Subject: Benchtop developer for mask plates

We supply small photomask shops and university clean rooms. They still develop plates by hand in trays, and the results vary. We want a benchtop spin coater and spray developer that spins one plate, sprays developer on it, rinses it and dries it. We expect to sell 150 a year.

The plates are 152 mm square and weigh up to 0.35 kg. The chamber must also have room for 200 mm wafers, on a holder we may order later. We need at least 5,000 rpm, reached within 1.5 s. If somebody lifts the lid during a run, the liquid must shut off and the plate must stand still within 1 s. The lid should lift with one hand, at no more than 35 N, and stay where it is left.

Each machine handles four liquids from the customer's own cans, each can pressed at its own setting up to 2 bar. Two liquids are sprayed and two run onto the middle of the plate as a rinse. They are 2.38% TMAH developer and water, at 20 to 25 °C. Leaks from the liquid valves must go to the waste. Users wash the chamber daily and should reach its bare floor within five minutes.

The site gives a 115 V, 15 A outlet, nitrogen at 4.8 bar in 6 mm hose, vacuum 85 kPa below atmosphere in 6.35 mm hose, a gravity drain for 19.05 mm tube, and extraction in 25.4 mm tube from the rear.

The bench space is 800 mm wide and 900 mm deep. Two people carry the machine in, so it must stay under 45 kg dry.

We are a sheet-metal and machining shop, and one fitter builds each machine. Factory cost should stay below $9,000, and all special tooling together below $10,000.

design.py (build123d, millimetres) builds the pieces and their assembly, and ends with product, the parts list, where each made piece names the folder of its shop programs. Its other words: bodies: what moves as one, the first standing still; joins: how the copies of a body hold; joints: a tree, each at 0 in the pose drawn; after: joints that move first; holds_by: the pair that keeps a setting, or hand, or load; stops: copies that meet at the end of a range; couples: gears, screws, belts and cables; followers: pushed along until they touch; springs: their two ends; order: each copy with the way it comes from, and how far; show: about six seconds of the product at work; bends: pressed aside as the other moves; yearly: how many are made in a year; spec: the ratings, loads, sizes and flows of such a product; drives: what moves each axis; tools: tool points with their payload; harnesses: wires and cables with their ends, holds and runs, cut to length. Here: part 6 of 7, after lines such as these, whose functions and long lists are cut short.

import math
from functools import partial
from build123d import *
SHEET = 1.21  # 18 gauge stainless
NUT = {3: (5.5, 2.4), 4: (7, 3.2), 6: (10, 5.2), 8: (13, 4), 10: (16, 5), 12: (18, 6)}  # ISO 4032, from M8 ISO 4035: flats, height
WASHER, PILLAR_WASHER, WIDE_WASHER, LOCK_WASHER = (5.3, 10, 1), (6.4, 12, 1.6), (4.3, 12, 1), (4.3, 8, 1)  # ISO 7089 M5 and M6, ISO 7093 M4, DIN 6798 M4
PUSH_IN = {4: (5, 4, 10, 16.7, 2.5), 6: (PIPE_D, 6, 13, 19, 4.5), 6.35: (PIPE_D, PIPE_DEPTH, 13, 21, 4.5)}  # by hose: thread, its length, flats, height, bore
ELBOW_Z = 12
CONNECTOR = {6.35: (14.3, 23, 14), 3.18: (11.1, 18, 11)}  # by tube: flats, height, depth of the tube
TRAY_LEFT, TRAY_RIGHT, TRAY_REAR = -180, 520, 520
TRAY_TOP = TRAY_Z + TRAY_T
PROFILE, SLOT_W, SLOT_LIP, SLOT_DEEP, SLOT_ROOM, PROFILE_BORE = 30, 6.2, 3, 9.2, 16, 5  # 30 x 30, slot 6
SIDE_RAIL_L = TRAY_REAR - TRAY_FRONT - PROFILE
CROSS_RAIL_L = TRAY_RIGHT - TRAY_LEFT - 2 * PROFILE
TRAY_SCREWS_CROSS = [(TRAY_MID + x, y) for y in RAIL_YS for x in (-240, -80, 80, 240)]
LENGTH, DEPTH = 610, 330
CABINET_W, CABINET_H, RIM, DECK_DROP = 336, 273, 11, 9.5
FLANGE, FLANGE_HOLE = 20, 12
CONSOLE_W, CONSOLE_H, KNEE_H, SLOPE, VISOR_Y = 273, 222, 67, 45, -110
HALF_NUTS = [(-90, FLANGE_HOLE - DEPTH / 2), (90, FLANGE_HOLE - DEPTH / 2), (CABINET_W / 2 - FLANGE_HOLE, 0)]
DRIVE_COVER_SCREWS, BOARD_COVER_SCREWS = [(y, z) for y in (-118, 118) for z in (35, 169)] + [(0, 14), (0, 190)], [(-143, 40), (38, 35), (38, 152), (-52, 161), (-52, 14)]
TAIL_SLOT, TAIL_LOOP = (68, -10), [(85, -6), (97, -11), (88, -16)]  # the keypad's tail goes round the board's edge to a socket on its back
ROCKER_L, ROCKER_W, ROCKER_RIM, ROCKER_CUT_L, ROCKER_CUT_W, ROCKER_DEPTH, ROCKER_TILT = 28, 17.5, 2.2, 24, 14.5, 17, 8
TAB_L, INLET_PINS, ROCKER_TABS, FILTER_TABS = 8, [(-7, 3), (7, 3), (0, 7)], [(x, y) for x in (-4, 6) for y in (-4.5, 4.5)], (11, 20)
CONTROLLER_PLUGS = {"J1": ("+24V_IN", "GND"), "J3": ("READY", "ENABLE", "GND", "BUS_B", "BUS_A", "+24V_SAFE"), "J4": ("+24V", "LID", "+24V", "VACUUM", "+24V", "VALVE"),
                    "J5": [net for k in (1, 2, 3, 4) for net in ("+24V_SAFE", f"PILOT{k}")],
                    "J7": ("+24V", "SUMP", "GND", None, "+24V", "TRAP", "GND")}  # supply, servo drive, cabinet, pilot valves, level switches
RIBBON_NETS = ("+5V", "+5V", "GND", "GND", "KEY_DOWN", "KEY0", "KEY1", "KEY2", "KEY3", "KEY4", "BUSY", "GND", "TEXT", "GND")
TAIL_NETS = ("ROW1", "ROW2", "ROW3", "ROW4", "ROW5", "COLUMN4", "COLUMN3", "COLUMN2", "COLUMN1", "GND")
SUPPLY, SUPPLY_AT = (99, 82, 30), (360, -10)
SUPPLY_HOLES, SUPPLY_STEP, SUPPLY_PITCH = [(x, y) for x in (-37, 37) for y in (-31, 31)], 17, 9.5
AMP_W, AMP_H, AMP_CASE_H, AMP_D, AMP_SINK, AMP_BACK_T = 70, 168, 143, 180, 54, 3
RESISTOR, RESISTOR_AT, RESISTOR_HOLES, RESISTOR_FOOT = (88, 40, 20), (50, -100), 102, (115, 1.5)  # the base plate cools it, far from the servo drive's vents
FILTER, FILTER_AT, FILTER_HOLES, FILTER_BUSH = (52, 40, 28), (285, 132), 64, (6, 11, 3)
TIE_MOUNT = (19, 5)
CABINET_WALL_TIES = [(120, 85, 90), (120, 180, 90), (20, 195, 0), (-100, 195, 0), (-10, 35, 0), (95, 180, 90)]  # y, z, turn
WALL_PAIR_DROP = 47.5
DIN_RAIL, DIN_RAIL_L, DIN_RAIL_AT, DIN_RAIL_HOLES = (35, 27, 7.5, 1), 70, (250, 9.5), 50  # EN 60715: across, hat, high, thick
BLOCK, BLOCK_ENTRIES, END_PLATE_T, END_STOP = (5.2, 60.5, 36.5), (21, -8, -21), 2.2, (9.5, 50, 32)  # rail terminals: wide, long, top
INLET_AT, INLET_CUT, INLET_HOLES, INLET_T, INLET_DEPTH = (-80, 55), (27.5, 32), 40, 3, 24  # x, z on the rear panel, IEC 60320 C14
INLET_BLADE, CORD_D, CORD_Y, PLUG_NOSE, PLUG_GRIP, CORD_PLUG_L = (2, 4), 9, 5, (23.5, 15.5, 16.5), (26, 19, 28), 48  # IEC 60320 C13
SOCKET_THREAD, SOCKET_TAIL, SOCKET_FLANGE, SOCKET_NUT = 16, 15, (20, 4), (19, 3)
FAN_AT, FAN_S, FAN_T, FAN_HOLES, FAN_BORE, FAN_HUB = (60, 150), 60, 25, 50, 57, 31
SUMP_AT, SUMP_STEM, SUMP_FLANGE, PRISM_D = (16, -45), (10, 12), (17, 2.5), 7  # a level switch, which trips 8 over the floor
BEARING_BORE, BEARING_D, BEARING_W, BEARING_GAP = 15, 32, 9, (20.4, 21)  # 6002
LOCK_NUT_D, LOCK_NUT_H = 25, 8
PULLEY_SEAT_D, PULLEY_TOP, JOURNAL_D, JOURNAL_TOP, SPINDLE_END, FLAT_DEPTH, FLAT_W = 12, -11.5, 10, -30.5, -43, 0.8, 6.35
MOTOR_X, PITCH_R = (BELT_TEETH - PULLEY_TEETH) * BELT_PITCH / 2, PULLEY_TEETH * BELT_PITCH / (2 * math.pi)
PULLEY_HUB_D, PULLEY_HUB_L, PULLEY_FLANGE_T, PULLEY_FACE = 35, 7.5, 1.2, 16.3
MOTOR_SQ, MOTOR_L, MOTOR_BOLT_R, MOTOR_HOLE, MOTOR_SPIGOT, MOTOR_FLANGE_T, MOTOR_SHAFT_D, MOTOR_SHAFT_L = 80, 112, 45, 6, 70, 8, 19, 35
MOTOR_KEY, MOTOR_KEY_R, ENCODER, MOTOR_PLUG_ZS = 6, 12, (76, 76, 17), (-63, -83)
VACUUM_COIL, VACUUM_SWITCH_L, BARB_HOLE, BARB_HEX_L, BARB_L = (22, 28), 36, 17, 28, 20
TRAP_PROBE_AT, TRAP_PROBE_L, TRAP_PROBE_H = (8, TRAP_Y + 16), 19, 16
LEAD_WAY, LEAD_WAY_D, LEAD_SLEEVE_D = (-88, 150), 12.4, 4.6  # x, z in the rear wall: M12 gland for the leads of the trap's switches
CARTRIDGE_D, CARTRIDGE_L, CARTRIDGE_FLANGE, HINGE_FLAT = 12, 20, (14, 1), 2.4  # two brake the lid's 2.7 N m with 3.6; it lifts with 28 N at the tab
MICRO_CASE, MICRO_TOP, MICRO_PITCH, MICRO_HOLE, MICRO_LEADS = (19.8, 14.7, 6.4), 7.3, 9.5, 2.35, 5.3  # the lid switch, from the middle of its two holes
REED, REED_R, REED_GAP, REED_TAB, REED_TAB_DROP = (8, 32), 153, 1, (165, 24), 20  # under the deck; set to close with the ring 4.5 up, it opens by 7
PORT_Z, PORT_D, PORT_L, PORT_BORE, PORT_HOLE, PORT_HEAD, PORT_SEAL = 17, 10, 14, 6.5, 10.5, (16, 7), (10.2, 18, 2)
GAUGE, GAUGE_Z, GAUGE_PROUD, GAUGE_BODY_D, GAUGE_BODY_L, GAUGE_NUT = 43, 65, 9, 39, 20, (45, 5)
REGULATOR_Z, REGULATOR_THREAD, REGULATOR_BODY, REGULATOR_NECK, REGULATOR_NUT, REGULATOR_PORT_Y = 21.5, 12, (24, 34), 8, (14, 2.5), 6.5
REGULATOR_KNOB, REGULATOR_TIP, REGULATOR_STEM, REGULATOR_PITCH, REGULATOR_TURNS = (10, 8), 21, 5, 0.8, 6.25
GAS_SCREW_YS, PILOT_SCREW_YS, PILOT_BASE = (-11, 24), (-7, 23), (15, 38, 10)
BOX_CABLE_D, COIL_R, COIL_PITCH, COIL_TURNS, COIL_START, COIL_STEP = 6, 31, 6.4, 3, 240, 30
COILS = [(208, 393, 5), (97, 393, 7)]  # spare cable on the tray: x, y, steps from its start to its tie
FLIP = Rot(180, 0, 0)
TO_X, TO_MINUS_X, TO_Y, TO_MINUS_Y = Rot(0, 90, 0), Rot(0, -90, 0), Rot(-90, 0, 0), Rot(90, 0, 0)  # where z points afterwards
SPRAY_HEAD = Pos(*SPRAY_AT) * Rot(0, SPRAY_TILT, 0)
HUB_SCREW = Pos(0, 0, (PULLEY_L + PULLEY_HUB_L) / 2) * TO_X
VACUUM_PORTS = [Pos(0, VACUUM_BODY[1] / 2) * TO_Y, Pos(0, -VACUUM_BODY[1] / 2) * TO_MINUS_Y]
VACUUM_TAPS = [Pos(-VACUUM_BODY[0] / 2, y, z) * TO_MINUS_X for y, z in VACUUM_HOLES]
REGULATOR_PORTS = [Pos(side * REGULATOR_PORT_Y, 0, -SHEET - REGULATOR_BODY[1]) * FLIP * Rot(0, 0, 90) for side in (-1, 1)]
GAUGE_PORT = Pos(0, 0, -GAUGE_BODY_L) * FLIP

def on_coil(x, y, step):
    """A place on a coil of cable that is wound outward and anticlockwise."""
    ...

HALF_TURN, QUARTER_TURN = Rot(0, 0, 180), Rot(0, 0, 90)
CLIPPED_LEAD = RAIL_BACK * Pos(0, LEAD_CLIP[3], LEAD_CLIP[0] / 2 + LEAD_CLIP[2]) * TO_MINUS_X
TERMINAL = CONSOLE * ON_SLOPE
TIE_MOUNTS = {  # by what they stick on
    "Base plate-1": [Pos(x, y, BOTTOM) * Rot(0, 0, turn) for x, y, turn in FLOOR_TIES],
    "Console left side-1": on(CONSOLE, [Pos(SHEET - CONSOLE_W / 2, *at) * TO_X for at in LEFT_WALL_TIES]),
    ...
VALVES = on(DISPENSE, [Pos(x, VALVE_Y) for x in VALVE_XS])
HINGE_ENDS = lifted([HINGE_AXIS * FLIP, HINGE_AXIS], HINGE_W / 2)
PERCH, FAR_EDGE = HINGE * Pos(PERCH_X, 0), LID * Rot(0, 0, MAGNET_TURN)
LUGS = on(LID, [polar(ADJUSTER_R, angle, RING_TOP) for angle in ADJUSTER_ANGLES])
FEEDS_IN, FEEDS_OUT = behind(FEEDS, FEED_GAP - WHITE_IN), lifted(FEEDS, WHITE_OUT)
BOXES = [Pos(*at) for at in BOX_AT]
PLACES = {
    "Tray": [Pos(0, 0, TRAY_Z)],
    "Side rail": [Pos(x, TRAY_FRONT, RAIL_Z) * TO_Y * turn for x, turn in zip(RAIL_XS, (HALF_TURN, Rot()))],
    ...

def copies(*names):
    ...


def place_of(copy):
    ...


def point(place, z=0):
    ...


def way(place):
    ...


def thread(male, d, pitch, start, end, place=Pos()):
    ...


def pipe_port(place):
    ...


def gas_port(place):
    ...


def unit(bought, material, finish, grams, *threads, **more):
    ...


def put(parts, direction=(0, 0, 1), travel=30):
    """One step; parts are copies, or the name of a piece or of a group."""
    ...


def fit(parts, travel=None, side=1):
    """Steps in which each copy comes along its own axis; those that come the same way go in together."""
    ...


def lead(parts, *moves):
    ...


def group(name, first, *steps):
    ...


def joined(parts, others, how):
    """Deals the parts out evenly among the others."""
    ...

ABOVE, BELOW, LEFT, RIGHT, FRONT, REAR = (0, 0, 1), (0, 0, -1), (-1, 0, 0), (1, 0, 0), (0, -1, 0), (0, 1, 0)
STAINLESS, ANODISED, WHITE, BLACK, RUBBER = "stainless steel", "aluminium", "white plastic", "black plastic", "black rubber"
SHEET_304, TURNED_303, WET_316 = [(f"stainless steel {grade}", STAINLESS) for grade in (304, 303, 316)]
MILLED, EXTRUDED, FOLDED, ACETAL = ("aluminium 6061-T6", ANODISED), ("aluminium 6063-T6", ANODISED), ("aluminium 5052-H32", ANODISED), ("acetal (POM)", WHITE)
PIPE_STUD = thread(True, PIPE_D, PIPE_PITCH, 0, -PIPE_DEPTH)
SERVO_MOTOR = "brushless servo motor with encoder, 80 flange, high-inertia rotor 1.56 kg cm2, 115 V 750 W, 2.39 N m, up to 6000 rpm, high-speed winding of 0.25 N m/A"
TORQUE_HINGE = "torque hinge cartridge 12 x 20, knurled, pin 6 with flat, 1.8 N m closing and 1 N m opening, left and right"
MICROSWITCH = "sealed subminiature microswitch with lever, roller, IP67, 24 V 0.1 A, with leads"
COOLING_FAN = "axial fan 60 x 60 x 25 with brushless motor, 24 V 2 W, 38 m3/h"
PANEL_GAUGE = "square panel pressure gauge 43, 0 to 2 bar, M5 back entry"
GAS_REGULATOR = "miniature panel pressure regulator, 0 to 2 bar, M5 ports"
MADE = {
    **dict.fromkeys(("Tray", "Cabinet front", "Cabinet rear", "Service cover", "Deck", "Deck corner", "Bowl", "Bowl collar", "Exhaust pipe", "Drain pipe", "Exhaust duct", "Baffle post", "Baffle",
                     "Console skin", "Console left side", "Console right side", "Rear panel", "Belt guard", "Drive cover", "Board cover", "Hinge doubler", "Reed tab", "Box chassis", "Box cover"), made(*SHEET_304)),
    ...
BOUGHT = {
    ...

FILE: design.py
    "Terminal rail": unit(f"DIN rail 35 x 7.5, EN 60715, {DIN_RAIL_L} long", "mild steel", "zinc steel", 25),
    **{f"{pole} terminal": unit(f"push-in terminal block for DIN rail, three wires, 2.5 mm2, 800 V 24 A, {colour}", "pa66", f"{colour.split('-')[0]} plastic", 9)
       for pole, colour in (("Live", "grey"), ("Neutral", "blue"), ("Earth", "green-yellow"))},
    "End plate": unit("end plate for three-wire terminal blocks, 2.2 wide", "pa66", "grey plastic", 4),
    "End stop": unit("snap-on end stop for DIN rail, 9.5 wide", "pa66", "grey plastic", 10),
    "Mains inlet": unit("IEC appliance inlet C14, UL 15 A 125 V, with time-lag fuse 15 A, screwed, 6.3 mm tabs", "pa6", BLACK, 18),
    "Cord plug": unit("moulded cord plug IEC 60320 C13 with strain relief, UL 15 A 125 V", "PVC", BLACK, 24),
    "Socket": unit("panel socket M12, 4 pins, with leads, 60 V 4 A", "brass", "nickel", 21, thread(True, SOCKET_THREAD, 1.5, 0, -SOCKET_TAIL)),
    "Socket nut": unit("panel nut M16 x 1.5, 19 across flats", "brass", "nickel", 2.8, thread(False, SOCKET_THREAD, 1.5, 0, SOCKET_NUT[1])),
    "Fan frame": unit(COOLING_FAN, "pbt, glass-filled", BLACK, 38),
    "Fan rotor": unit(COOLING_FAN, "pbt, glass-filled", "dark grey plastic", 26),
    "Lid switch": unit(MICROSWITCH, "pbt", BLACK, 3),
    "Switch lever": unit(MICROSWITCH, "stainless steel 301", STAINLESS, 0.25),
    "Reed switch": unit("reed proximity switch M8 x 1 x 32, close differential, 24 V 0.5 A, with leads", "pa66", BLACK, 4, thread(True, REED[0], 1, 0, REED[1])),
    "Sump switch": unit("optical liquid level switch M10 x 1, polysulfone, PNP 24 V, on when dry, with leads", "PSU", "#e8d9a8 plastic", 5, thread(True, SUMP_STEM[0], 1, 0, -SUMP_STEM[1])),
    "Trap switch": unit("optical liquid level switch R1/8, polysulfone, PNP 24 V, on when dry, plug M8", "PSU", "#e8d9a8 plastic", 7, PIPE_STUD),
    "Hinge cartridge": unit(TORQUE_HINGE, *TURNED_303, 13),
    "Hinge pin": unit(TORQUE_HINGE, "stainless steel 420, hardened", STAINLESS, 7),
    "Wave washer": unit("wave spring washer 31.6 x 26.4 x 0.4, 50 N", "spring steel", "bright steel", 0.744, flexible=True),
    "Spindle nut": unit("precision lock nut M15 x 1, 25 x 8, radial screws", "alloy steel 42CrMo4", "blackened steel", 19, thread(False, BEARING_BORE, 1, 0, LOCK_NUT_H)),
    "Shaft seal": unit("rotary shaft seal 10 x 22 x 7, short pressure lip, EPDM, packed with PFPE grease", "rubber EPDM", RUBBER, 4),
    "Bowl seal": unit("rotary shaft seal 28 x 38 x 7, low-torque PTFE lip in a 316 case, radial load 3 N at most, runs dry at 10 m/s", "PTFE", WHITE, 9),
    "Spindle pulley": unit("timing pulley HTD 3M, 40 teeth, 15 mm belt, bore 12, no hub", *MILLED, 48, thread(False, 5, 0.8, PULLEY_SEAT_D / 2, PITCH_R - 2, TO_X)),
    "Motor pulley": unit("timing pulley HTD 3M, 40 teeth, 15 mm belt, bore 19, keyway", *MILLED, 52, thread(False, 4, 0.7, MOTOR_KEY_R, PULLEY_HUB_D / 2, HUB_SCREW)),
    "Belt": unit("timing belt round-tooth 3 mm, 15 wide, endless, 300 long, 100 teeth", "rubber", RUBBER, 9.9, flexible=True),
    "Motor": unit(SERVO_MOTOR, "aluminium and steel", "black paint", 2088),
    "Motor shaft": unit(SERVO_MOTOR, "steel C45", "steel", 312),
    "Vacuum valve": unit("vacuum solenoid valve 3/2, G1/8, 24 V 4 W", "aluminium", "dark grey plastic", 130,
                         *[pipe_port(place) for place in VACUUM_PORTS], *[thread(False, 4, 0.7, 0, -7, place) for place in VACUUM_TAPS]),
    "Vacuum barb": unit("long hose barb fitting R1/8, hose 6.35 mm, brass", "brass", "nickel", 44, PIPE_STUD),
    "Vacuum switch": unit("vacuum switch R1/8, -50 kPa, 24 V, screw terminals", "brass", "nickel", 45, PIPE_STUD),
    "Perch seal": unit("flat sealing washer 8 x 18 x 2, EPDM 80 Shore A", "rubber EPDM", RUBBER, 0.5),
    "Suck-back nut": unit("sealing lock nut M4 with polyamide ring, 7 across flats", *SHEET_304, 0.8, thread(False, 4, 0.7, 0, NUT[4][1])),
    "Rinse elbow": unit("push-in swivel elbow R1/8, 6.35 tube, 316 with EPDM seal, 10 bar", *WET_316, 24, PIPE_STUD),
    "Rinse connector": unit("compression fitting R1/8, 3.18 tube, 316", *WET_316, 16, PIPE_STUD),
    "Nozzle": unit("flat fan spray nozzle R1/8, 90 degrees, 0.25 l/min, 316", *WET_316, 17, PIPE_STUD),  # the fans reach from over the centre to past the plate's corners
    "Gauge case": unit(PANEL_GAUGE, "ABS", BLACK, 45, thread(True, GAUGE_BODY_D, 1.5, 0, -10), gas_port(GAUGE_PORT)),
    "Gauge dial": unit(PANEL_GAUGE, "aluminium", "white paint", 2),
    "Gauge pointer": unit(PANEL_GAUGE, "aluminium", "black paint", 0.1),
    "Gauge window": unit(PANEL_GAUGE, "acrylic", "clear", 3),
    "Gauge nut": unit("ring nut M39 x 1.5, plastic", "PA6", BLACK, 2, thread(False, GAUGE_BODY_D, 1.5, 0, GAUGE_NUT[1])),
    "Regulator": unit(GAS_REGULATOR, "brass", "brass", 85, thread(True, REGULATOR_THREAD, 1, -SHEET, REGULATOR_NECK),
                      thread(False, REGULATOR_STEM, REGULATOR_PITCH, REGULATOR_NECK, -REGULATOR_NECK), *[gas_port(place) for place in REGULATOR_PORTS]),
    "Regulator knob": unit(GAS_REGULATOR, *TURNED_303, 6.5, thread(True, REGULATOR_STEM, REGULATOR_PITCH, 0, REGULATOR_TIP - REGULATOR_KNOB[1])),
    "Regulator nut": unit("panel nut M12 x 1, 14 across flats", "brass", "brass", 1.2, thread(False, REGULATOR_THREAD, 1, 0, REGULATOR_NUT[1])),
    "Pilot valve": unit("pilot solenoid valve 3/2, 15 wide, 24 V 2 W", "pbt", BLACK, 36),
}


def bonding_steps(k):
    return fit(f"Bonding stud-{k}", side=-1) + fit(f"Bonding washer-{k}") + fit(f"Bonding nut-{k}")


def of_channel(k, *names):
    return [copy for name in names for n, copy in enumerate(copies(name)) if n * len(BOXES) // len(PLACES[name]) == k]


def actuator_steps(k):
    own = partial(of_channel, k)
    return (group(f"piston {k + 1}", own("Valve piston"), put(own("Piston O-ring"), BELOW)) + group(f"button {k + 1}", own("Valve button"), put(own("Push pin")))
            + group(f"actuator {k + 1}", own("Valve cylinder"), fit(own("Weep plug")), put(own("Piston spring"), BELOW), put(f"@piston {k + 1}", BELOW), put(own("Diaphragm")), put(f"@button {k + 1}")))


def box_steps(k):
    own = partial(of_channel, k)
    return group(f"box {k + 1}", own("Box chassis"), put(own("Box foot"), BELOW), put(own("Gas block"), travel=95), fit(own("Gas block screw")), fit(own("Gas fitting")),
                 put(own("Pilot valve"), travel=70), fit(own("Pilot valve screw")), put(own("Regulator", "Regulator knob"), LEFT), fit(own("Regulator nut"), 25), fit(own("Regulator fitting")),
                 put(own("Gauge case", "Gauge dial", "Gauge pointer", "Gauge window"), RIGHT), fit(own("Gauge nut"), 22), fit(own("Gauge fitting")), fit(own("Gland")), fit(own("Gland nut")),
                 put(own("Box cover"), travel=100), fit(own("Box screw"))) + put(f"@box {k + 1}")


MOUNT_COPIES = iter(copies("Tie mount"))
MOUNTS = {wall: [next(MOUNT_COPIES) for _ in places] for wall, places in TIE_MOUNTS.items()}
FLOOR_MOUNTS, LEFT_MOUNTS, RIGHT_MOUNTS, CABINET_MOUNTS, REAR_MOUNTS = MOUNTS.values()
CABINET_MOUNTS, FRONT_MOUNTS = CABINET_MOUNTS[:len(CABINET_WALL_TIES)], CABINET_MOUNTS[len(CABINET_WALL_TIES):]
RAIL_BLOCKS = copies("Live terminal", "Neutral terminal", "Earth terminal", "End plate", "End stop")
LEFT_NUTS, RIGHT_NUTS = copies("Side cover nut")[:len(DRIVE_COVER_SCREWS)], copies("Side cover nut")[len(DRIVE_COVER_SCREWS):]

ORDER = [
    [{"put": ["Tray-1"]}], put("Tray foot", BELOW), fit("Tray foot screw"), fit("Tray foot nut"),
    put(copies("Cross rail")[:2]), put(copies("Slot nut")[:len(TRAY_SCREWS_CROSS)] + copies("Slot nut")[-1:], RIGHT, CROSS_RAIL_L), put("Side rail", travel=40),
    put(copies("Slot nut")[len(TRAY_SCREWS_CROSS):-1], FRONT, SIDE_RAIL_L), fit("Tray screw"), put("Frame post", travel=40), fit("Frame post screw"),
    put("Cross rail-3", travel=50), fit("Frame screw"), fit("Profile cap"), fit(copies("Earth washer")[-1:]), fit("Tray earth stud"), fit(copies("Earth nut")[-1:]), fit("Lead clip"), fit("Lead clip screw"),
    group("gas manifold", "Gas manifold-1", fit("Gas inlet"), fit("Gas outlet")), put("@gas manifold"), fit("Gas manifold screw"), put("Duct post"), fit("Duct post screw-1"),

    group("motor", "Motor plate-1", put(["Motor-1", "Motor shaft-1"], travel=40), put(copies("Washer")[:4], travel=MOTOR_L), fit("Motor screw", MOTOR_L + 10),
          put("Motor pulley", BELOW), fit("Motor pulley screw")),
    group("seals", "Seal block-1", fit("Shaft seal"), fit("Suction fitting-1")),
    group("drive plate", "Drive plate-1", put("Seal spacer", BELOW)),
    group("pinned spindle", "Spindle-1", fit("Drive pin")),
    group("spindle unit", "Bearing housing-1", put("Wave washer"), put(["Bearing outer ring-2", "Bearing inner ring-2"]), put("@pinned spindle", travel=220),
          put("Bearing spacer", BELOW, 200), put(["Bearing outer ring-1", "Bearing inner ring-1"], BELOW, 80), fit("Spindle nut", 70), put("Bowl seal"),
          put("@drive plate", BELOW, 75), fit("Housing screw"), put("Spindle pulley", BELOW, 60), fit("Spindle pulley screw"), put("@motor", travel=45),
          [{"put": ["Belt-1"], "in_place": "wound"}],  # the slack belt rises between the spacers and the spindle's pulley, then goes over the motor's, which is slid in
          fit(copies("Washer")[4:8]), fit("Tension screw"), put("Belt guard", BELOW, 40), put("@seals", BELOW, 12), fit("Seal block washer"), fit("Seal block screw")),
    group("vacuum valve", "Vacuum valve-1", fit("Vacuum fitting-1")),
    group("trap bowl", "Trap bowl-1", put("Trap O-ring")),
    group("trap", "Trap head-1", put("Dip tube", BELOW), put("@trap bowl", BELOW), fit("Vacuum switch"), fit("Trap switch", TRAP_PROBE_L + 2), fit(["Suction fitting-2", "Vacuum fitting-2"])),

    group("front half", "Cabinet front-1", put(copies("Cabinet nut")[:len(HALF_NUTS)], travel=5)),
    group("rear half", "Cabinet rear-1", put(copies("Cabinet nut")[len(HALF_NUTS):], travel=5), fit("Service nut"), fit(LEFT_NUTS), fit("Drip pan nut"),
          fit("Manifold nut"), fit("Trap nut"), bonding_steps(3)),
    group("cabinet shell", "Deck-1", put("Deck corner"), put("Bowl", BELOW), put("Bowl collar", BELOW), put(copies("Hinge doubler", "Reed tab"), BELOW, 80), put("Baffle post"), put(["Exhaust pipe-1", "Drain pipe-1"], BELOW),
          put("@front half", FRONT, DEPTH + 10), put("@rear half", REAR, DEPTH + 40)),
    group("lid switch", "Switch perch-1", put(["Lid switch-1", "Switch lever-1"]), fit("Lid switch screw"), put("Perch seal", BELOW)),

    group("cabinet", "@cabinet shell", put("@lid switch"), fit("Perch nut", 15), fit("Reed switch", REED[1]), fit("Reed nut"),
          put("Collar O-ring"), put("Sump seal"), put("Sump switch"), fit("Sump nut"), lead(FRONT_MOUNTS, (0, FLANGE, 0), (0, 0, -CABINET_H)),
          put("Hinge base"), lead(copies("Hinge screw"), (0, 0, -CABINET_H / 2), (-FLANGE, -FLANGE, 0), (0, 0, -CABINET_H / 2)),
          *[fit([f"Hinge cartridge-{k}", f"Hinge pin-{k}"], CARTRIDGE_L + 2) + put(f"Hinge cheek-{k}", way(end), 15) for k, end in enumerate(HINGE_ENDS, 1)], fit("Hinge set screw"),
          lead(CABINET_MOUNTS, (-2 * FLANGE, 0, 0), (0, 0, -CABINET_H)), fit("Lead gland"), lead(REAR_MOUNTS + ["Lead gland nut-1"], (0, -2 * FLANGE, 0), (0, 0, -CABINET_H))),
    group("left side", "Console left side-1", bonding_steps(1)),
    group("right side", "Console right side-1", fit(RIGHT_NUTS)),
    group("console shell", "Console skin-1", put("@left side", LEFT), put("@right side", RIGHT)),
    group("display board", "Panel board-1", fit("Display")),
    group("console", "@console shell", fit("Console nut"), fit("Panel nut"),
          lead(LEFT_MOUNTS, (2 * FLANGE, 0, 0), (0, 0, -CONSOLE_H)), lead(RIGHT_MOUNTS, (-2 * FLANGE, 0, 0), (0, 0, -CONSOLE_H)),
          fit(copies("Keypad", "Key", "Display window")), fit("Bezel"), fit("Standoff"),
          put("@display board", way(TERMINAL * FLIP)), fit("Panel board screw"), fit("Legend plate"), put(["Power switch-1", "Rocker-1"], way(TERMINAL))),
    group("rear panel", "Rear panel-1", bonding_steps(2), fit("Mains inlet", 35), fit("Inlet screw"), fit("Inlet nut"), fit("Socket", 20), fit("Socket nut", 20),
          fit(["Fan frame-1", "Fan rotor-1"]), fit("Fan screw"), fit("Fan nut")),
    group("chuck", "Chuck-1", fit("Channel plug"), fit("Chuck pin")),
    *[actuator_steps(k) for k in range(len(VALVES))],
    group("valves", "Dispense manifold-1", fit("Valve insert"), put("Poppet"), put("Poppet spring"), fit("Valve plug ring"), fit("Valve plug"),
          *[put(f"@actuator {k + 1}", BELOW) for k in range(len(VALVES))], put("Cap O-ring", BELOW), put("Valve cap", BELOW), fit("Valve screw"),
          fit("Valve connector"), fit("Rinse elbow"), fit("Pilot fitting")),
    *[group(f"suck-back {k + 1}", of_channel(k, "Suck-back screw"), put(of_channel(k, "Suck-back nut"))) for k in range(len(VALVES))],

    group("spray head", "Spray block-1", fit("Gallery plug"), fit("Nozzle"), fit("Lid connector-2"), put("Spray tube", way(SPRAY_HEAD), 20)),
    group("dome", "Dome-1", put("Dome knob"), fit("Port pad"), fit("Port bush", PORT_L + 2, -1), fit("Port seal"), fit("Port nut")),
    group("lid", "Lid ring-1", fit("Lid magnet"), put("Dome ring"), fit("Ring screw"), fit(copies("Lid fitting", "Rinse connector") + ["Lid connector-1"]),
          put("Rinse tube", way(FEEDS_IN[1]), 15), put("@spray head", way(FEEDS_IN[0]), 16), put("@dome", travel=60), put("Dome washer"), fit("Dome screw"),
          put("Adjuster screw"), put("Lug", travel=60), fit("Lug screw"), put("Yoke", travel=120), put("Adjuster lock nut"), put("Adjuster knob"), fit("Knob screw"),
          put("Stop post", BELOW, 40), fit(copies("Yoke screw")[-1:]), put("Post foot", BELOW), fit("Post foot screw")),

    group("machine", "Base plate-1", put("Board standoff", BELOW), put("Foot", BELOW), fit("Foot screw", 50), fit("Foot nut"), put(FLOOR_MOUNTS), put("Pillar"), fit("Pillar washer"), fit("Pillar foot screw"),
          put("@spindle unit", travel=70), fit("Pillar head screw"),  # the pillars' foot screws are drawn tight only after the collar's set screws
          put(["Drive bracket-1", "Vacuum bracket-1"]), fit("Servo drive nut"), fit("Bracket washer"), fit("Bracket screw"), put("@vacuum valve", RIGHT), fit("Vacuum valve screw"),
          put("Terminal rail"), fit("Terminal rail screw"), *[put(block) for block in RAIL_BLOCKS],
          put("Brake resistor"), fit("Resistor screw"), put(["Servo drive sink-1", "Servo drive-1"], LEFT), fit("Servo drive screw", 190),
          put("Power supply"), put(copies("Mains filter", "Filter bush", "Filter tab")), fit("Supply screw"), fit("Filter screw"),
          fit("Earth stud"), fit(copies("Earth washer")[:-1]), fit(copies("Earth nut")[:-1:2]), fit(copies("Earth nut")[1::2]),
          put("Controller board"), fit("Board screw"),
          put("@cabinet", travel=240), put("@console", travel=280), fit("Cover screw"), fit("Grommet"), fit("Vacuum barb", 35),
          [{"put": [screw], "path": [list(8 * Vector(way(place_of(screw)))), [0, 0, -20], [-180, 0, 0]]} for screw in copies("Collar screw")],
          put("Splash O-ring"), put("Splash collar"), put("Nose O-ring"), put("Baffle", travel=50), fit("Baffle screw"), put("@chuck", travel=55), put("Chuck screw"),
          put("@lid", travel=50), fit(copies("Yoke screw")[:-1]), fit("Trim screw"), put("Drip pan", REAR), fit("Drip pan screw"), fit("Pan fitting"),
          put("@valves", REAR), put("@trap", REAR), fit(copies("Washer")[8:]), fit("Manifold screw"), fit("Trap screw"),
          *[lead([f"@suck-back {k + 1}"], (0, 0, -16), (0, 44, 0), (0, 0, 10), (0, 30, 0)) for k in range(len(VALVES))],
          fit("Service cover"), fit("Service screw"), put("@rear panel", REAR, 40), fit("Panel screw"), put("Drive cover", LEFT), put("Board cover", RIGHT), fit("Side cover screw")),
    group("drain hose", "Drain hose-1", put("Drain clip", FRONT)),
    put("@machine"), put("@drain hose", REAR), fit("Cuff-1", 30), fit(copies("Hose clip")[:2], 45), put("Exhaust duct", REAR), put("Duct clip", REAR, 42), fit("Duct post screw-2"), fit("Cuff-2", 26),
    fit("Hose clip-3", 43), fit("Hose clip-4", 18),  # they start between the cuff and the rear rail
    *[box_steps(k) for k in range(len(BOXES))], put("Coil tie"), fit("Cord plug", 20),
]


def mouth(copy):
    place = place_of(copy) * (Pos(0, 0, ELBOW_Z) * TO_Y if copy in copies("Rinse elbow") else Pos())
    return {"on": copy, "by": "fitting", "at": point(place, MOUTHS.get(copy.rsplit("-", 1)[0], PUSH_IN[4][3])), "out": way(place)}


def hose(name, kind, start, end, length, *points, **step):
    text, d = kind
    return {"name": name, **step, "ends": {"in": mouth(start), "out": mouth(end)}, "runs": [["in", length, *map(list, points), "out"]],
            "cables": [{"kind": text, "d": d, "from": "in", "to": "out"}]}


def box_hoses(k):
    """Supply to the regulator, the regulator to the outlet, and the outlet to the gauge."""
    regulated, supply, tap = [f"Gas fitting-{6 * k - n}" for n in (2, 1, 0)]
    step = f"Gland nut-{k}"
    return [hose(f"Box {k} supply", GAS_HOSE, supply, f"Regulator fitting-{2 * k}", 48, after=step),
            hose(f"Box {k} outlet", GAS_HOSE, f"Regulator fitting-{2 * k - 1}", regulated, 51, after=step),
            hose(f"Box {k} gauge", GAS_HOSE, tap, f"Gauge fitting-{k}", 110, after=step)]


MOUTHS = {"Valve connector": CONNECTOR[6.35][1], "Vacuum barb": BARB_HEX_L + BARB_L,
          **dict.fromkeys(("Lid fitting", "Suction fitting", "Pan fitting", "Rinse elbow"), PUSH_IN[6.35][3]), **dict.fromkeys(("Vacuum fitting", "Gas inlet"), PUSH_IN[6][3])}
LIQUID_HOSE, GAS_HOSE, VACUUM_HOSE = ("white PFA hose 6.35x4", 6.35), ("white PU hose 4x2.5", 4), ("white PU hose 6x4", 6)
HOSES = [
    hose("Spray hose", LIQUID_HOSE, "Valve connector-1", "Lid fitting-1", 226, (-68, 205, 280), (-35, 235, 325), (0, 200, 340)),
    hose("Rinse hose", LIQUID_HOSE, "Rinse elbow-1", "Lid fitting-2", 231, (140, 255, 274), (98, 238, 307), (72, 185, 335)),
    hose("Vacuum hose", LIQUID_HOSE, "Suction fitting-1", "Suction fitting-2", 190, (-88, 18, 75), (-105, 80, 73.5), after="Vacuum valve screw-1"),
    hose("Trap hose", VACUUM_HOSE, "Vacuum fitting-2", "Vacuum fitting-1", 155, (-87, 90, 74), (-98, 58, 96), after="Vacuum valve screw-1"),
    hose("Pilot hose 1", GAS_HOSE, "Gas fitting-3", "Pilot fitting-1", 402, (150, 300, 80), (25, 280, 203)),
    hose("Pilot hose 2", GAS_HOSE, "Gas fitting-9", "Pilot fitting-2", 417, (130, 370, 90), (52, 280, 206)),
    hose("Pilot hose 3", GAS_HOSE, "Gas fitting-15", "Pilot fitting-3", 290, (160, 305, 155), (90, 268, 214)),
    hose("Pilot hose 4", GAS_HOSE, "Gas fitting-21", "Pilot fitting-4", 308, (190, 370, 168), (125, 280, 216)),
    {"name": "Pan hose", "ends": {"pan": mouth("Pan fitting-1"), "site": {"by": "open", "at": [TRAY_LEFT, 252, TRAY_TOP + PROFILE + 4], "out": list(RIGHT)}},
     "runs": [["pan", 275, [25, 232, 85], [-20, 247, 60], [-100, 252, 52], "site"]], "cables": [{"kind": "white PFA hose 6.35x4.8", "d": 6.35, "from": "pan", "to": "site"}]},
    hose("Feed hose 1", GAS_HOSE, "Gas outlet-2", "Gas fitting-2", 135),
    hose("Feed hose 2", GAS_HOSE, "Gas outlet-4", "Gas fitting-8", 180, (210, 335, 40)),
    hose("Feed hose 3", GAS_HOSE, "Gas outlet-1", "Gas fitting-14", 185, (215, 255, 70)),
    hose("Feed hose 4", GAS_HOSE, "Gas outlet-3", "Gas fitting-20", 220, (215, 325, 85)),
    *[each for k in range(1, len(BOXES) + 1) for each in box_hoses(k)],
]


def terminal(copy, by, local, pins=None, **more):
    """An end at a place on a copy; z of that place is the way out. pins: their places in that plane."""
    place = place_of(copy) * local
    spots = {"pins": {pin: point(place * Pos(*at)) for pin, at in pins.items()}} if pins else {}
    return {"on": copy, "by": by, "at": point(place), "out": way(place), "row": way(place * TO_X), **spots, **more}


def tie(mount, radius):
    return {"tie": mount, "at": point(place_of(mount), TIE_MOUNT[1] + radius), "along": way(place_of(mount) * TO_Y)}


def gland_hold(gland):
    return {"by": gland, "at": point(place_of(gland), 7), "along": way(place_of(gland))}


def ring(stud, seat, high, out):
    """A ring terminal on a stud; it lies on the nut or washer named as its seat."""
    return {"on": stud, "by": "ring M4", "at": point(place_of(seat), high), "out": list(out), "row": way(place_of(seat))}


def base_ring(k, out):
    return ring(f"Earth stud-{k}", f"Earth nut-{2 * k - 1}", NUT[4][1], out)


def cover_ring(k, out):
    return ring(f"Bonding stud-{k}", f"Bonding washer-{k}", LOCK_WASHER[2], out)


def wall_pair(mount, pins, other, out, **more):
    """One half of a plug pair that parts the cabinet's switches from the machine. It hangs under a tie on the wall."""
    return {"by": f"JST SM {pins}", "mates": other, "at": point(Pos(0, 0, -WALL_PAIR_DROP) * place_of(mount), 8), "out": list(out), "row": list(REAR), **more}


def header(ref, board="Controller board-1", **more):
    return {"board": board, "ref": ref, **more}


def rail_entries(row):
    """Live, neutral and earth, side by side."""
    return terminal("Neutral terminal-1", "ferrule", Pos(0, BLOCK_ENTRIES[row], BLOCK[2]) * HALF_TURN, pitch=BLOCK[0])


def mains_branch(name, row, load, amps, *via):
    return {"name": name, "after": "Earth nut-2", "ends": {"rail": rail_entries(row), "load": load}, "runs": [["rail", *via, "load"]],
            "wires": [["L2", "rail.1", "load.1", LIVE, amps], ["N2", "rail.2", "load.2", NEUTRAL, amps], ["PE", "rail.3", "load.3", EARTH]]}


def sleeved(*via):
    return {"via": list(via), "cover": "sleeve"}


def site_line(name, start, kind, d, length, *points, **more):
    """A cord or hose that leaves over the rear rail; the last point is where it goes on to the site."""
    *via, end = map(list, points)
    return {"name": name, "ends": {"machine": start, "site": {"by": "open", "at": end, "out": list(FRONT)}}, "runs": [["machine", length, *via, "site"]],
            "cables": [{"kind": kind, "d": d, "from": "site", "to": "machine", **more}]}


def can_lines(k, liquid_length, gas_length, bend):
    """Gas goes out to a channel's can, and liquid comes back."""
    x = 25 + 10 * k
    return [site_line(f"Can {k} liquid hose", mouth(f"Valve connector-{k + 1}"), *LIQUID_HOSE, liquid_length, (x, 440, 120), (x, TRAY_REAR, 105)),
            site_line(f"Can {k} gas hose", mouth(f"Gas fitting-{6 * k - 5}"), *GAS_HOSE, gas_length, bend, (x + 8, 440, 135), (x, TRAY_REAR, 118))]


def box_cable(k, *via, **holds):
    return {"name": f"Box {k} cable", "after": f"Gland nut-{k}",
            "ends": {"valve": terminal(f"Pilot valve-{k}", "lead", Pos(PILOT_BASE[0] / 2, sum(PILOT_SCREW_YS) / 2, 30) * TO_X),
                     "plug": terminal(f"Socket-{SOCKET_OF_BOX[k - 1]}", "M12 4", Pos(0, 0, SOCKET_FLANGE[1]), after=f"@box {k}", fitted_in_place=True, keyed="numbered")},
            "holds": {"gland": gland_hold(f"Gland-{k}"), **holds},
            "runs": [["valve", 130, "gland"], ["gland", *via, "plug"]],
            "cables": [{"kind": "grey 2x0.5 cable", "d": BOX_CABLE_D, "from": "plug", "to": "valve",
                        "cores": [["+24V_SAFE", "1", "1", "brown", 0.09], [f"PILOT{k}", "4", "2", "black", 0.09]]}]}


def coiled_cable(k, coil, lengths, before, after):
    """A box's cable that comes down onto a coil and passes the coil's tie once in each turn."""
    (x, y, first), turn = COILS[coil - 1], 360 // COIL_STEP
    via, holds = [lengths[0], *before], {}
    for step in range(-5, COIL_TURNS * turn - 1):
        place = on_coil(x, y, step)
        if step > 0 and step % turn == first:
            name = f"turn{len(holds) + 1}"
            holds[name] = {"by": f"Coil tie-{coil}", "at": point(place), "along": way(place * TO_Y), "after": f"Coil tie-{coil}"}
            via += [name, lengths[len(holds)]]
        else:
            via.append(point(place, 2 * min(step, 0) ** 2))
    return box_cable(k, *via, *after, **holds)


CHANNELS, ADJUSTERS = range(1, len(BOXES) + 1), range(1, len(LUGS) + 1)
SOCKET_OF_BOX, CORE_COLOURS = (3, 1, 4, 2), ("white", "brown", "grey", "green", "yellow", "pink")
GROMMET_AT = Vector(point(place_of("Grommet-1")))
DRIVE_FACE = Pos(0, 0, AMP_D - 2)
SUPPLY_FACE = Pos(SUPPLY[0] / 2 - 2, 0, SUPPLY[2] - 12) * TO_X * QUARTER_TURN
LIVE, NEUTRAL, EARTH = "AWG14 black", "AWG14 white", "AWG14 green-yellow"
DRIVE_AMPS, SUPPLY_AMPS = 12.3, 0.4  # 723 W at the shaft, efficiency 0.85, power factor 0.6; 0.9 A at 24 V
MAINS_AMPS = round(DRIVE_AMPS + SUPPLY_AMPS, 1)
CABLES = [
    {"name": "Mains", "after": "Earth nut-2",
     "ends": {"inlet": terminal("Mains inlet-1", "spade 6.3", Pos(0, 0, -INLET_DEPTH - TAB_L) * Rot(0, 180, 0), dict(zip(("L", "N", "PE"), INLET_PINS))),
              **{name: terminal("Mains filter-1", "spade 6.3", turn * Pos(FILTER[0] / 2 + FILTER_BUSH[2] + TAB_L, 0, FILTER_TABS[1]) * TO_X * QUARTER_TURN, pitch=2 * FILTER_TABS[0], on=tab)
                 for name, tab, turn in (("line", "Filter tab-1", HALF_TURN), ("load", "Filter tab-3", Rot()))},
              "switch": terminal("Power switch-1", "spade 4.8", Pos(0, 0, -ROCKER_DEPTH - TAB_L) * FLIP, dict(zip("1234", ROCKER_TABS))),
              "rail": rail_entries(0), "stud": base_ring(1, FRONT), "bond": base_ring(4, FRONT)},
     "holds": {"rear": tie(FLOOR_MOUNTS[0], 4.5), "front": tie(FLOOR_MOUNTS[1], 4.5), "filter": tie(FLOOR_MOUNTS[2], 3.5)},
     "runs": [["inlet", 135, "rear"], ["line", 98, "rear"], ["stud", 56, "rear"], ["bond", 45, "rear"],
              sleeved("load", 125, [355, 112, 62], "filter", 90, "rear", 92, "front", 155, "switch"),
              ["front", 90, [212, 5, 100], "rail"]],
     "wires": [["L", "inlet.L", "line.1", LIVE, MAINS_AMPS], ["N", "inlet.N", "line.2", NEUTRAL, MAINS_AMPS], ["L1", "load.2", "switch.1", LIVE, MAINS_AMPS], ["N1", "load.1", "switch.2", NEUTRAL, MAINS_AMPS],
               ["L2", "switch.3", "rail.1", LIVE, MAINS_AMPS], ["N2", "switch.4", "rail.2", NEUTRAL, MAINS_AMPS], ["PE", "inlet.PE", "stud.1", EARTH], ["PE", "bond.1", "rail.3", EARTH]]},
    mains_branch("Drive mains", 1, terminal("Servo drive-1", "pluggable 5.08 3", DRIVE_FACE * Pos(-8, 15, -5) * QUARTER_TURN, amps=16), DRIVE_AMPS, 180, [232, 22, 150], [198, 55, 172]),
    mains_branch("Supply mains", 2, terminal("Power supply-1", "screw", SUPPLY_FACE * Pos(-SUPPLY_PITCH, 0), pitch=SUPPLY_PITCH), SUPPLY_AMPS, 70),
    site_line("Mains cord", terminal("Mains inlet-1", "C13", Pos(0, CORD_Y, INLET_T + CORD_PLUG_L), drawn="Cord plug-1"), "black 3x2.08 mains cord, SJT 14/3", CORD_D, 370,
              (205, 275, 108), (135, 345, 112), (107, 417, 113), (100, 455, 108), (100, 520, 88), amps=MAINS_AMPS),
    site_line("Nitrogen hose", mouth("Gas inlet-1"), *VACUUM_HOSE, 255, (128, 345, 48), (112, 380, 105), (98, 415, 122), (90, 455, 118), (90, 520, 100)),
    site_line("Site vacuum hose", mouth("Vacuum barb-1"), "white PVC hose 9.5x6.35", 9.5, 430,
              (-85, 270, 120), (30, 350, 122), (78, 420, 120), (80, 455, 114), (80, 520, 96)),
    *can_lines(1, 360, 435, (170, 290, 85)), *can_lines(2, 360, 385, (165, 355, 125)), *can_lines(3, 365, 400, (180, 285, 135)), *can_lines(4, 370, 335, (160, 372, 148)),
    {"name": "Console bonding", "after": "Earth nut-4", "ends": {"base": base_ring(2, RIGHT), "side": cover_ring(1, BELOW), "panel": cover_ring(2, BELOW)},
     "runs": [["base", 130, [225, 150, 75], [185, 140, 90], "side"], ["base", 130, [245, 156, 75], "panel"]],
     "wires": [["PE", "base.1", "side.1", EARTH], ["PE", "base.1", "panel.1", EARTH]]},
    {"name": "Cabinet bonding", "after": "Earth nut-6", "ends": {"base": base_ring(3, LEFT), "wall": cover_ring(3, BELOW)},
     "runs": [["base", 110, [-5, 125, 60], "wall"]], "wires": [["PE", "base.1", "wall.1", EARTH]]},
    {"name": "Tray earth",
     "ends": {"tray": {"on": "Tray earth stud-1", "by": "ring M4", "at": point(place_of("Tray earth stud-1")), "out": way(Rot(0, 0, 20) * TO_X)},
              "site": {"by": "open", "at": point(CLIPPED_LEAD, 40), "out": list(LEFT)}},
     "holds": {"clip": {"by": "Lead clip-1", "at": point(CLIPPED_LEAD), "along": way(CLIPPED_LEAD)}},
     "runs": [["tray", 200, [225, 488, 42], [278, 510, 48], "clip", 42, "site"]], "wires": [["PE", "tray.1", "site.1", "AWG12 green"]]},
    {"name": "Motor power", "after": "Grommet-1",
     "ends": {"drive": terminal("Servo drive-1", "pluggable 5.08 4", DRIVE_FACE * Pos(-8, -38, -5) * QUARTER_TURN),
              "motor": terminal("Motor-1", "M12 power 4", Pos(0, MOTOR_SQ / 2 + 9, MOTOR_PLUG_ZS[0]) * TO_Y)},
     "runs": [["drive", 270, list(GROMMET_AT + (0, 3, 5)), [110, 105, 125], [85, 135, 165], "motor"]],
     "cables": [{"kind": "4x0.75 screened cable", "d": 6.8, "from": "drive", "to": "motor",
                 "cores": [["U", "1", "1", "brown", 5.5], ["V", "2", "2", "black", 5.5], ["W", "3", "3", "grey", 5.5], ["PE", "4", "4", "green-yellow"]]}]},
    {"name": "Motor encoder", "after": "Grommet-1",
     "ends": {"drive": terminal("Servo drive-1", "RJ45", DRIVE_FACE * Pos(8, -46, -4) * QUARTER_TURN),
              "motor": terminal("Motor-1", "M12 8", Pos(0, MOTOR_SQ / 2 + 9, MOTOR_PLUG_ZS[1]) * TO_Y)},
     "runs": [["drive", 305, list(GROMMET_AT + (0, -3, -5)), [95, 100, 110], [65, 140, 170], "motor"]],
     "cables": [{"kind": "screened encoder cable", "d": 5.5, "from": "drive", "to": "motor", "amps": 0.15}]},
    {"name": "Resistor leads", "after": "Grommet-1",
     "ends": {"resistor": terminal("Brake resistor-1", "lead", Pos(RESISTOR[0] / 2, 8, RESISTOR[2] - 7) * TO_X),
              "drive": terminal("Servo drive-1", "pluggable 5.08 2", DRIVE_FACE * Pos(-8, -8, -5) * QUARTER_TURN)},
     "holds": {"floor": tie(FLOOR_MOUNTS[3], 2.4), "wall": tie(CABINET_MOUNTS[4], 2.4)},
     "runs": [["resistor", 42, "floor", 95, [156, -55, 68], "wall", 185, [145, 45, 100], list(GROMMET_AT + (0, -6, -8)), [192, 70, 125], "drive"]],
     "wires": [["BRAKE+", "resistor.1", "drive.1", "AWG18 white silicone 600 V", 1.4], ["BRAKE-", "resistor.2", "drive.2", "AWG18 white silicone 600 V", 1.4]]},
    {"name": "Low voltage", "after": "Grommet-1",
     "ends": {"supply": terminal("Power supply-1", "screw", SUPPLY_FACE * Pos(1.5 * SUPPLY_PITCH, 0), pitch=SUPPLY_PITCH),
              "fan": terminal("Fan frame-1", "lead", Pos(-FAN_S / 2, 0, FAN_T - 5) * TO_MINUS_X), "board": header("J1")},
     "holds": {"front": tie(RIGHT_MOUNTS[0], 1.5), "rear": tie(RIGHT_MOUNTS[1], 1.5)},
     "runs": [["supply", 215, [305, -25, 90], [420, 20, 125], "front", 85, "rear", 80, "fan"], ["supply", 75, [288, -38, 80], "board"]],
     "wires": [["GND", "supply.1", "fan.1", "AWG24 black", 0.08], ["+24V_IN", "supply.2", "fan.2", "AWG24 red", 0.08],
               ["GND", "supply.1", "board.2", "AWG22 black", 0.7], ["+24V_IN", "supply.2", "board.1", "AWG22 red", 0.7]]},
    {"name": "Drive signals", "after": "Board screw-1",
     "ends": {"board": header("J3"), "drive": terminal("Servo drive-1", "RJ45", DRIVE_FACE * Pos(8, -17, -4) * QUARTER_TURN, keyed="labelled")},
     "runs": [["board", 225, [250, -35, 120], [188, 28, 135], "drive"]],
     "cables": [{"kind": "grey 6x0.14 screened cable", "d": 4.8, "from": "board", "to": "drive",
                 "cores": [[net, str(pin), str(pin), colour, 0.02] for pin, (net, colour) in enumerate(zip(CONTROLLER_PLUGS["J3"], CORE_COLOURS), 1)]}]},
    {"name": "Lid switch leads", "after": "Lead gland nut-1",
     "ends": {"switch": terminal("Lid switch-1", "lead", Pos(0, -MICRO_LEADS) * FLIP),  # the leads leave the case's edge and are bent down into the perch
              "plug": wall_pair(CABINET_MOUNTS[1], 2, "Cabinet.lid", ABOVE, fitted_in_place=True)},
     "holds": {"perch": {"by": "glue", "on": "Switch perch-1", "at": point(PERCH, -8), "along": way(PERCH)},  # silicone, which also seals the bore
               "wall": tie(CABINET_MOUNTS[1], 2.2)},
     "runs": [["switch", 15, "perch", 98, "wall", 38, "plug"]],
     "wires": [["+24V", "switch.1", "plug.1", "AWG24 red", 0.02], ["HINGE", "switch.2", "plug.2", "AWG24 white", 0.02]]},
    {"name": "Bowl switch leads", "after": "Lead gland nut-1",
     "ends": {"reed": terminal("Reed switch-1", "lead", Pos(0, 0, REED[1])), "sump": terminal("Sump switch-1", "lead", Pos(0, 0, -SUMP_STEM[1]) * FLIP),
              "plug": wall_pair(CABINET_MOUNTS[5], 5, "Cabinet.bowl", ABOVE, fitted_in_place=True)},
     "holds": {name: tie(mount, 2.2) for name, mount in zip(("rear", "side", "wall", "left", "right"), CABINET_MOUNTS[2:4] + CABINET_MOUNTS[5:] + FRONT_MOUNTS)},
     "runs": [["reed", 90, "left", 110, "right", 120, "side", 125, "rear", 105, [158, 75, 262], "wall", 38, "plug"], ["sump", 150, "right"]],
     "wires": [[net, start, f"plug.{pin}", f"AWG24 {colour}", 0.02] for pin, (net, start, colour) in enumerate((
         ("HINGE", "reed.1", "white"), ("LID", "reed.2", "yellow"), ("+24V", "sump.1", "red"), ("SUMP", "sump.2", "orange"), ("GND", "sump.3", "black")), 1)]},
    {"name": "Cabinet", "after": "Grommet-1",
     "ends": {"board": header("J4", fitted_in_place=True), "levels": header("J7", fitted_in_place=True),
              "lid": wall_pair(CABINET_MOUNTS[1], 2, "Lid switch leads.plug", BELOW), "bowl": wall_pair(CABINET_MOUNTS[5], 5, "Bowl switch leads.plug", BELOW),
              "vacuum": terminal("Vacuum switch-1", "screw", Pos(0, 0, VACUUM_SWITCH_L), pitch=5), "trap": terminal("Trap switch-1", "M8 4", Pos(0, 0, TRAP_PROBE_H), fitted_in_place=True),
              "valve": terminal("Vacuum valve-1", "lead", Pos(VACUUM_COIL[0] / 2, 0, 30) * TO_X)},
     "holds": {"console": tie(LEFT_MOUNTS[0], 3.2), "gland": gland_hold("Lead gland-1"), "fork": {"at": [LEAD_WAY[0], 208, 175], "along": list(BELOW)},
               **{name: tie(mount, 3.2) for name, mount in zip(("right", "middle", "left", "wall", "back"), FLOOR_MOUNTS[-3:] + CABINET_MOUNTS[:1] + REAR_MOUNTS)}},
     "runs": [["board", 118, "console", 145, [185, 50, 108], list(GROMMET_AT + (0, -8, 3)), [150, 68, 85], "right", 80, "middle", 80, "left", 145, [-62, 95, 100], [-75, 125, 135], "valve"],
              ["levels", 165, [195, -100, 100], "console"],
              ["right", 130, [150, 110, 75], "wall", 38, "lid"], ["wall", 50, "bowl"],
              ["left", 125, [-58, 120, 62], "back"],
              sleeved("back", 135, [-72, 150, 150], [-82, 135, 190], "gland", 46, "fork"), ["fork", 60, "vacuum"], ["fork", 60, "trap"]],
     "wires": [[CONTROLLER_PLUGS[plug][pin - 1], f"{start}.{pin}", end, f"AWG24 {colour}", amps] for plug, start, wires in (
         ("J4", "board", ((1, "lid.1", "red", 0.02), (2, "bowl.2", "yellow", 0.02), (3, "vacuum.1", "red", 0.01), (4, "vacuum.2", "blue", 0.01), (5, "valve.1", "red", 0.17), (6, "valve.2", "violet", 0.17))),
         ("J7", "levels", ((1, "bowl.3", "red", 0.02), (2, "bowl.4", "orange", 0.01), (3, "bowl.5", "black", 0.01), (5, "trap.1", "red", 0.02), (6, "trap.4", "grey", 0.01), (7, "trap.3", "black", 0.01))))
         for pin, end, colour, amps in wires] + [["HINGE", "lid.2", "bowl.1", "AWG24 white", 0.02]]},
    {"name": "Sockets", "after": "Grommet-1",
     "ends": {"board": header("J5"), **{f"box{k}": terminal(f"Socket-{socket}", "lead", Pos(0, 0, -SOCKET_TAIL) * FLIP) for k, socket in zip(CHANNELS, SOCKET_OF_BOX)}},
     "holds": {"front": tie(LEFT_MOUNTS[1], 2.5), "rear": tie(LEFT_MOUNTS[2], 2.5)},
     "runs": [["board", 165, [225, -50, 140], "front", 95, "rear"], *[["rear", 155, f"box{k}"] for k in CHANNELS]],
     "wires": [wire for k in CHANNELS for wire in (["+24V_SAFE", f"board.{2 * k - 1}", f"box{k}.1", "AWG24 brown", 0.09], [f"PILOT{k}", f"board.{2 * k}", f"box{k}.4", "AWG24 black", 0.09])]},
    {"name": "Panel ribbon", "after": "Board screw-1",
     "ends": {"controller": header("J2", exit=list(REAR)), "panel": header("J1", "Panel board-1", exit=way(TERMINAL * TO_Y))},
     "runs": [["controller", 170, [273, -75, 110], "panel"]],
     "cables": [{"kind": f"ribbon {len(RIBBON_NETS)}-way", "from": "controller", "to": "panel", "amps": 0.3}]},
    {"name": "Keypad tail", "after": "@display board",
     "ends": {"keypad": terminal("Keypad-1", "lead", Pos(*TAIL_SLOT) * FLIP * QUARTER_TURN), "panel": header("J2", "Panel board-1", out=list(RIGHT))},
     "runs": [["keypad", 70, *[point(TERMINAL * Pos(x, TAIL_SLOT[1]), z) for x, z in TAIL_LOOP], "panel"]],
     "cables": [{"kind": f"FFC {len(TAIL_NETS)}-way 1.0 pitch", "from": "keypad", "to": "panel", "amps": 0.001}]},
    box_cable(1, 200, [215, 275, 100], [205, 255, 150]),
    coiled_cable(2, 1, (300, 227, 265, 420), [[245, 375, 92], [232, 410, 80]], [[165, 340, 40], [195, 295, 150], [212, 255, 203]]),
    box_cable(3, 92, [240, 262, 180]),
    coiled_cable(4, 2, (465, 234, 272, 445), [[225, 380, 180], [140, 420, 100]], [[85, 335, 28], [190, 295, 170], [245, 255, 205]]),
]

CONSOLE_SHELL = copies("Console skin", "Console left side", "Console right side")

product = {
    "name": "Benchtop spin coater and spray developer",
    "yearly": 150,
    "pieces": {**{name: {"folder": name.lower().replace(" ", "_"), **piece} for name, piece in MADE.items()}, **BOUGHT},
    "bodies": {
        "frame": ["Tray-1"],
        "spindle": copies("Spindle", "Bearing inner ring", "Bearing spacer", "Spindle nut", "Spindle pulley", "Spindle pulley screw", "Splash collar", "Splash O-ring", "Drive pin",
                          "Nose O-ring", "Chuck", "Chuck pin", "Channel plug", "Chuck screw"),
        "motor rotor": copies("Motor shaft", "Motor pulley", "Motor pulley screw"),
        "yoke": copies("Yoke", "Yoke screw", "Hinge cheek", "Hinge pin", "Hinge set screw", "Stop post", "Post foot", "Post foot screw"),
        **{f"adjuster {k}": [f"{name}-{k}" for name in ("Adjuster screw", "Adjuster knob", "Knob screw")] for k in ADJUSTERS},
        **{f"lock nut {k}": [f"Adjuster lock nut-{k}"] for k in ADJUSTERS},
        "lid": copies("Lid ring", "Lid magnet", "Lug", "Lug screw", "Ring screw", "Dome ring", "Dome", "Dome knob", "Dome washer", "Dome screw", "Port pad", "Port bush", "Port seal",
                      "Port nut", "Lid fitting", "Lid connector", "Rinse connector", "Spray tube", "Rinse tube", "Spray block", "Nozzle", "Gallery plug"),
        "fan rotor": ["Fan rotor-1"],
        "rocker": ["Rocker-1"],
        "switch lever": ["Switch lever-1"],
        **{f"piston {k}": [f"{name}-{k}" for name in ("Valve piston", "Piston O-ring", "Valve button", "Push pin")] for k in CHANNELS},
        **{f"poppet {k}": [f"Poppet-{k}"] for k in CHANNELS},
        **{f"regulator knob {k}": [f"Regulator knob-{k}"] for k in CHANNELS},
        **{f"pointer {k}": [f"Gauge pointer-{k}"] for k in CHANNELS},
    },
    "joins": [
        *joined(copies("Cabinet front", "Cabinet rear", "Bowl", "Hinge doubler", "Deck corner"), ["Deck-1"], "weld"), ["Cabinet front-1", "Cabinet rear-1", "weld"],
        *joined(copies("Bowl collar", "Exhaust pipe", "Drain pipe", "Baffle post", "Reed tab"), ["Bowl-1"], "weld"),
        *joined(CONSOLE_SHELL[1:], CONSOLE_SHELL[:1], "weld"),
        *joined(copies("Cabinet nut"), copies("Cabinet front", "Cabinet rear"), "press"), *joined(copies("Service nut", "Drip pan nut", "Manifold nut", "Trap nut") + LEFT_NUTS, ["Cabinet rear-1"], "press"),
        *joined(copies("Console nut"), CONSOLE_SHELL, "press"), *joined(copies("Panel nut"), CONSOLE_SHELL, "press"), *joined(copies("Servo drive nut"), ["Drive bracket-1"], "press"),
        *joined(copies("Bonding stud"), copies("Console left side", "Rear panel", "Cabinet rear"), "press"), *joined(copies("Board standoff"), ["Base plate-1"], "press"),
        *joined(RIGHT_NUTS, ["Console right side-1"], "press"), *joined(copies("Seal spacer"), ["Drive plate-1"], "press"), *joined(copies("Valve insert"), ["Dispense manifold-1"], "press"),
        *joined(copies("Profile cap"), copies("Frame post", "Side rail"), "press"), *joined(copies("Gauge window"), copies("Gauge case"), "press"),
        ["Drive pin-1", "Spindle-1", "press"], *joined(copies("Chuck pin", "Channel plug"), ["Chuck-1"], "press"), ["Dip tube-1", "Trap head-1", "press"],

        ["Splash collar-1", "Splash O-ring-1", "press"],  # it grips by the ring's squeeze, and pulls off by hand
        ["Shaft seal-1", "Seal block-1", "press"], ["Bowl seal-1", "Bearing housing-1", "press"], *joined(copies("Hinge cartridge"), ["Hinge base-1"], "press"), *joined(copies("Push pin"), copies("Valve button"), "press"),
        *joined(copies("Cuff"), ["Exhaust duct-1"], "press"), ["Cuff-1", "Exhaust pipe-1", "press"], ["Drain hose-1", "Drain pipe-1", "press"],  # rubber, stretched on by hand
        ["Cord plug-1", "Mains inlet-1", "press"],  # plugged in, and held by its contacts' springs
        *joined(copies("Hose clip"), copies("Cuff"), "clamp"), ["Drain clip-1", "Drain hose-1", "clamp"], ["Duct clip-1", "Exhaust duct-1", "clamp"],
        *joined(RAIL_BLOCKS, ["Terminal rail-1"], "snap"),
        *joined(copies("Lid connector"), ["Spray tube-1"], "crimp"), ["Rinse connector-1", "Rinse tube-1", "crimp"],  # the fitting's nut swages its ferrules onto the tube
        *joined(copies("Keypad", "Legend plate"), ["Console skin-1"], "glue"), ["Power switch-1", "Console skin-1", "snap"], ["Display-1", "Panel board-1", "solder"],
        *[[mount, wall, "glue"] for wall, mounts in MOUNTS.items() for mount in mounts],
        *joined(copies("Dome knob", "Port pad"), ["Dome-1"], "glue"), ["Lid magnet-1", "Lid ring-1", "glue"], *joined(copies("Box foot"), copies("Box chassis"), "glue"),
        *joined(copies("Foot", "Coil tie"), ["Tray-1"], "rests"), *joined(copies("Box foot"), ["Tray-1", "Tray-1", "Box cover-1", "Box cover-2"], "rests"),
    ],
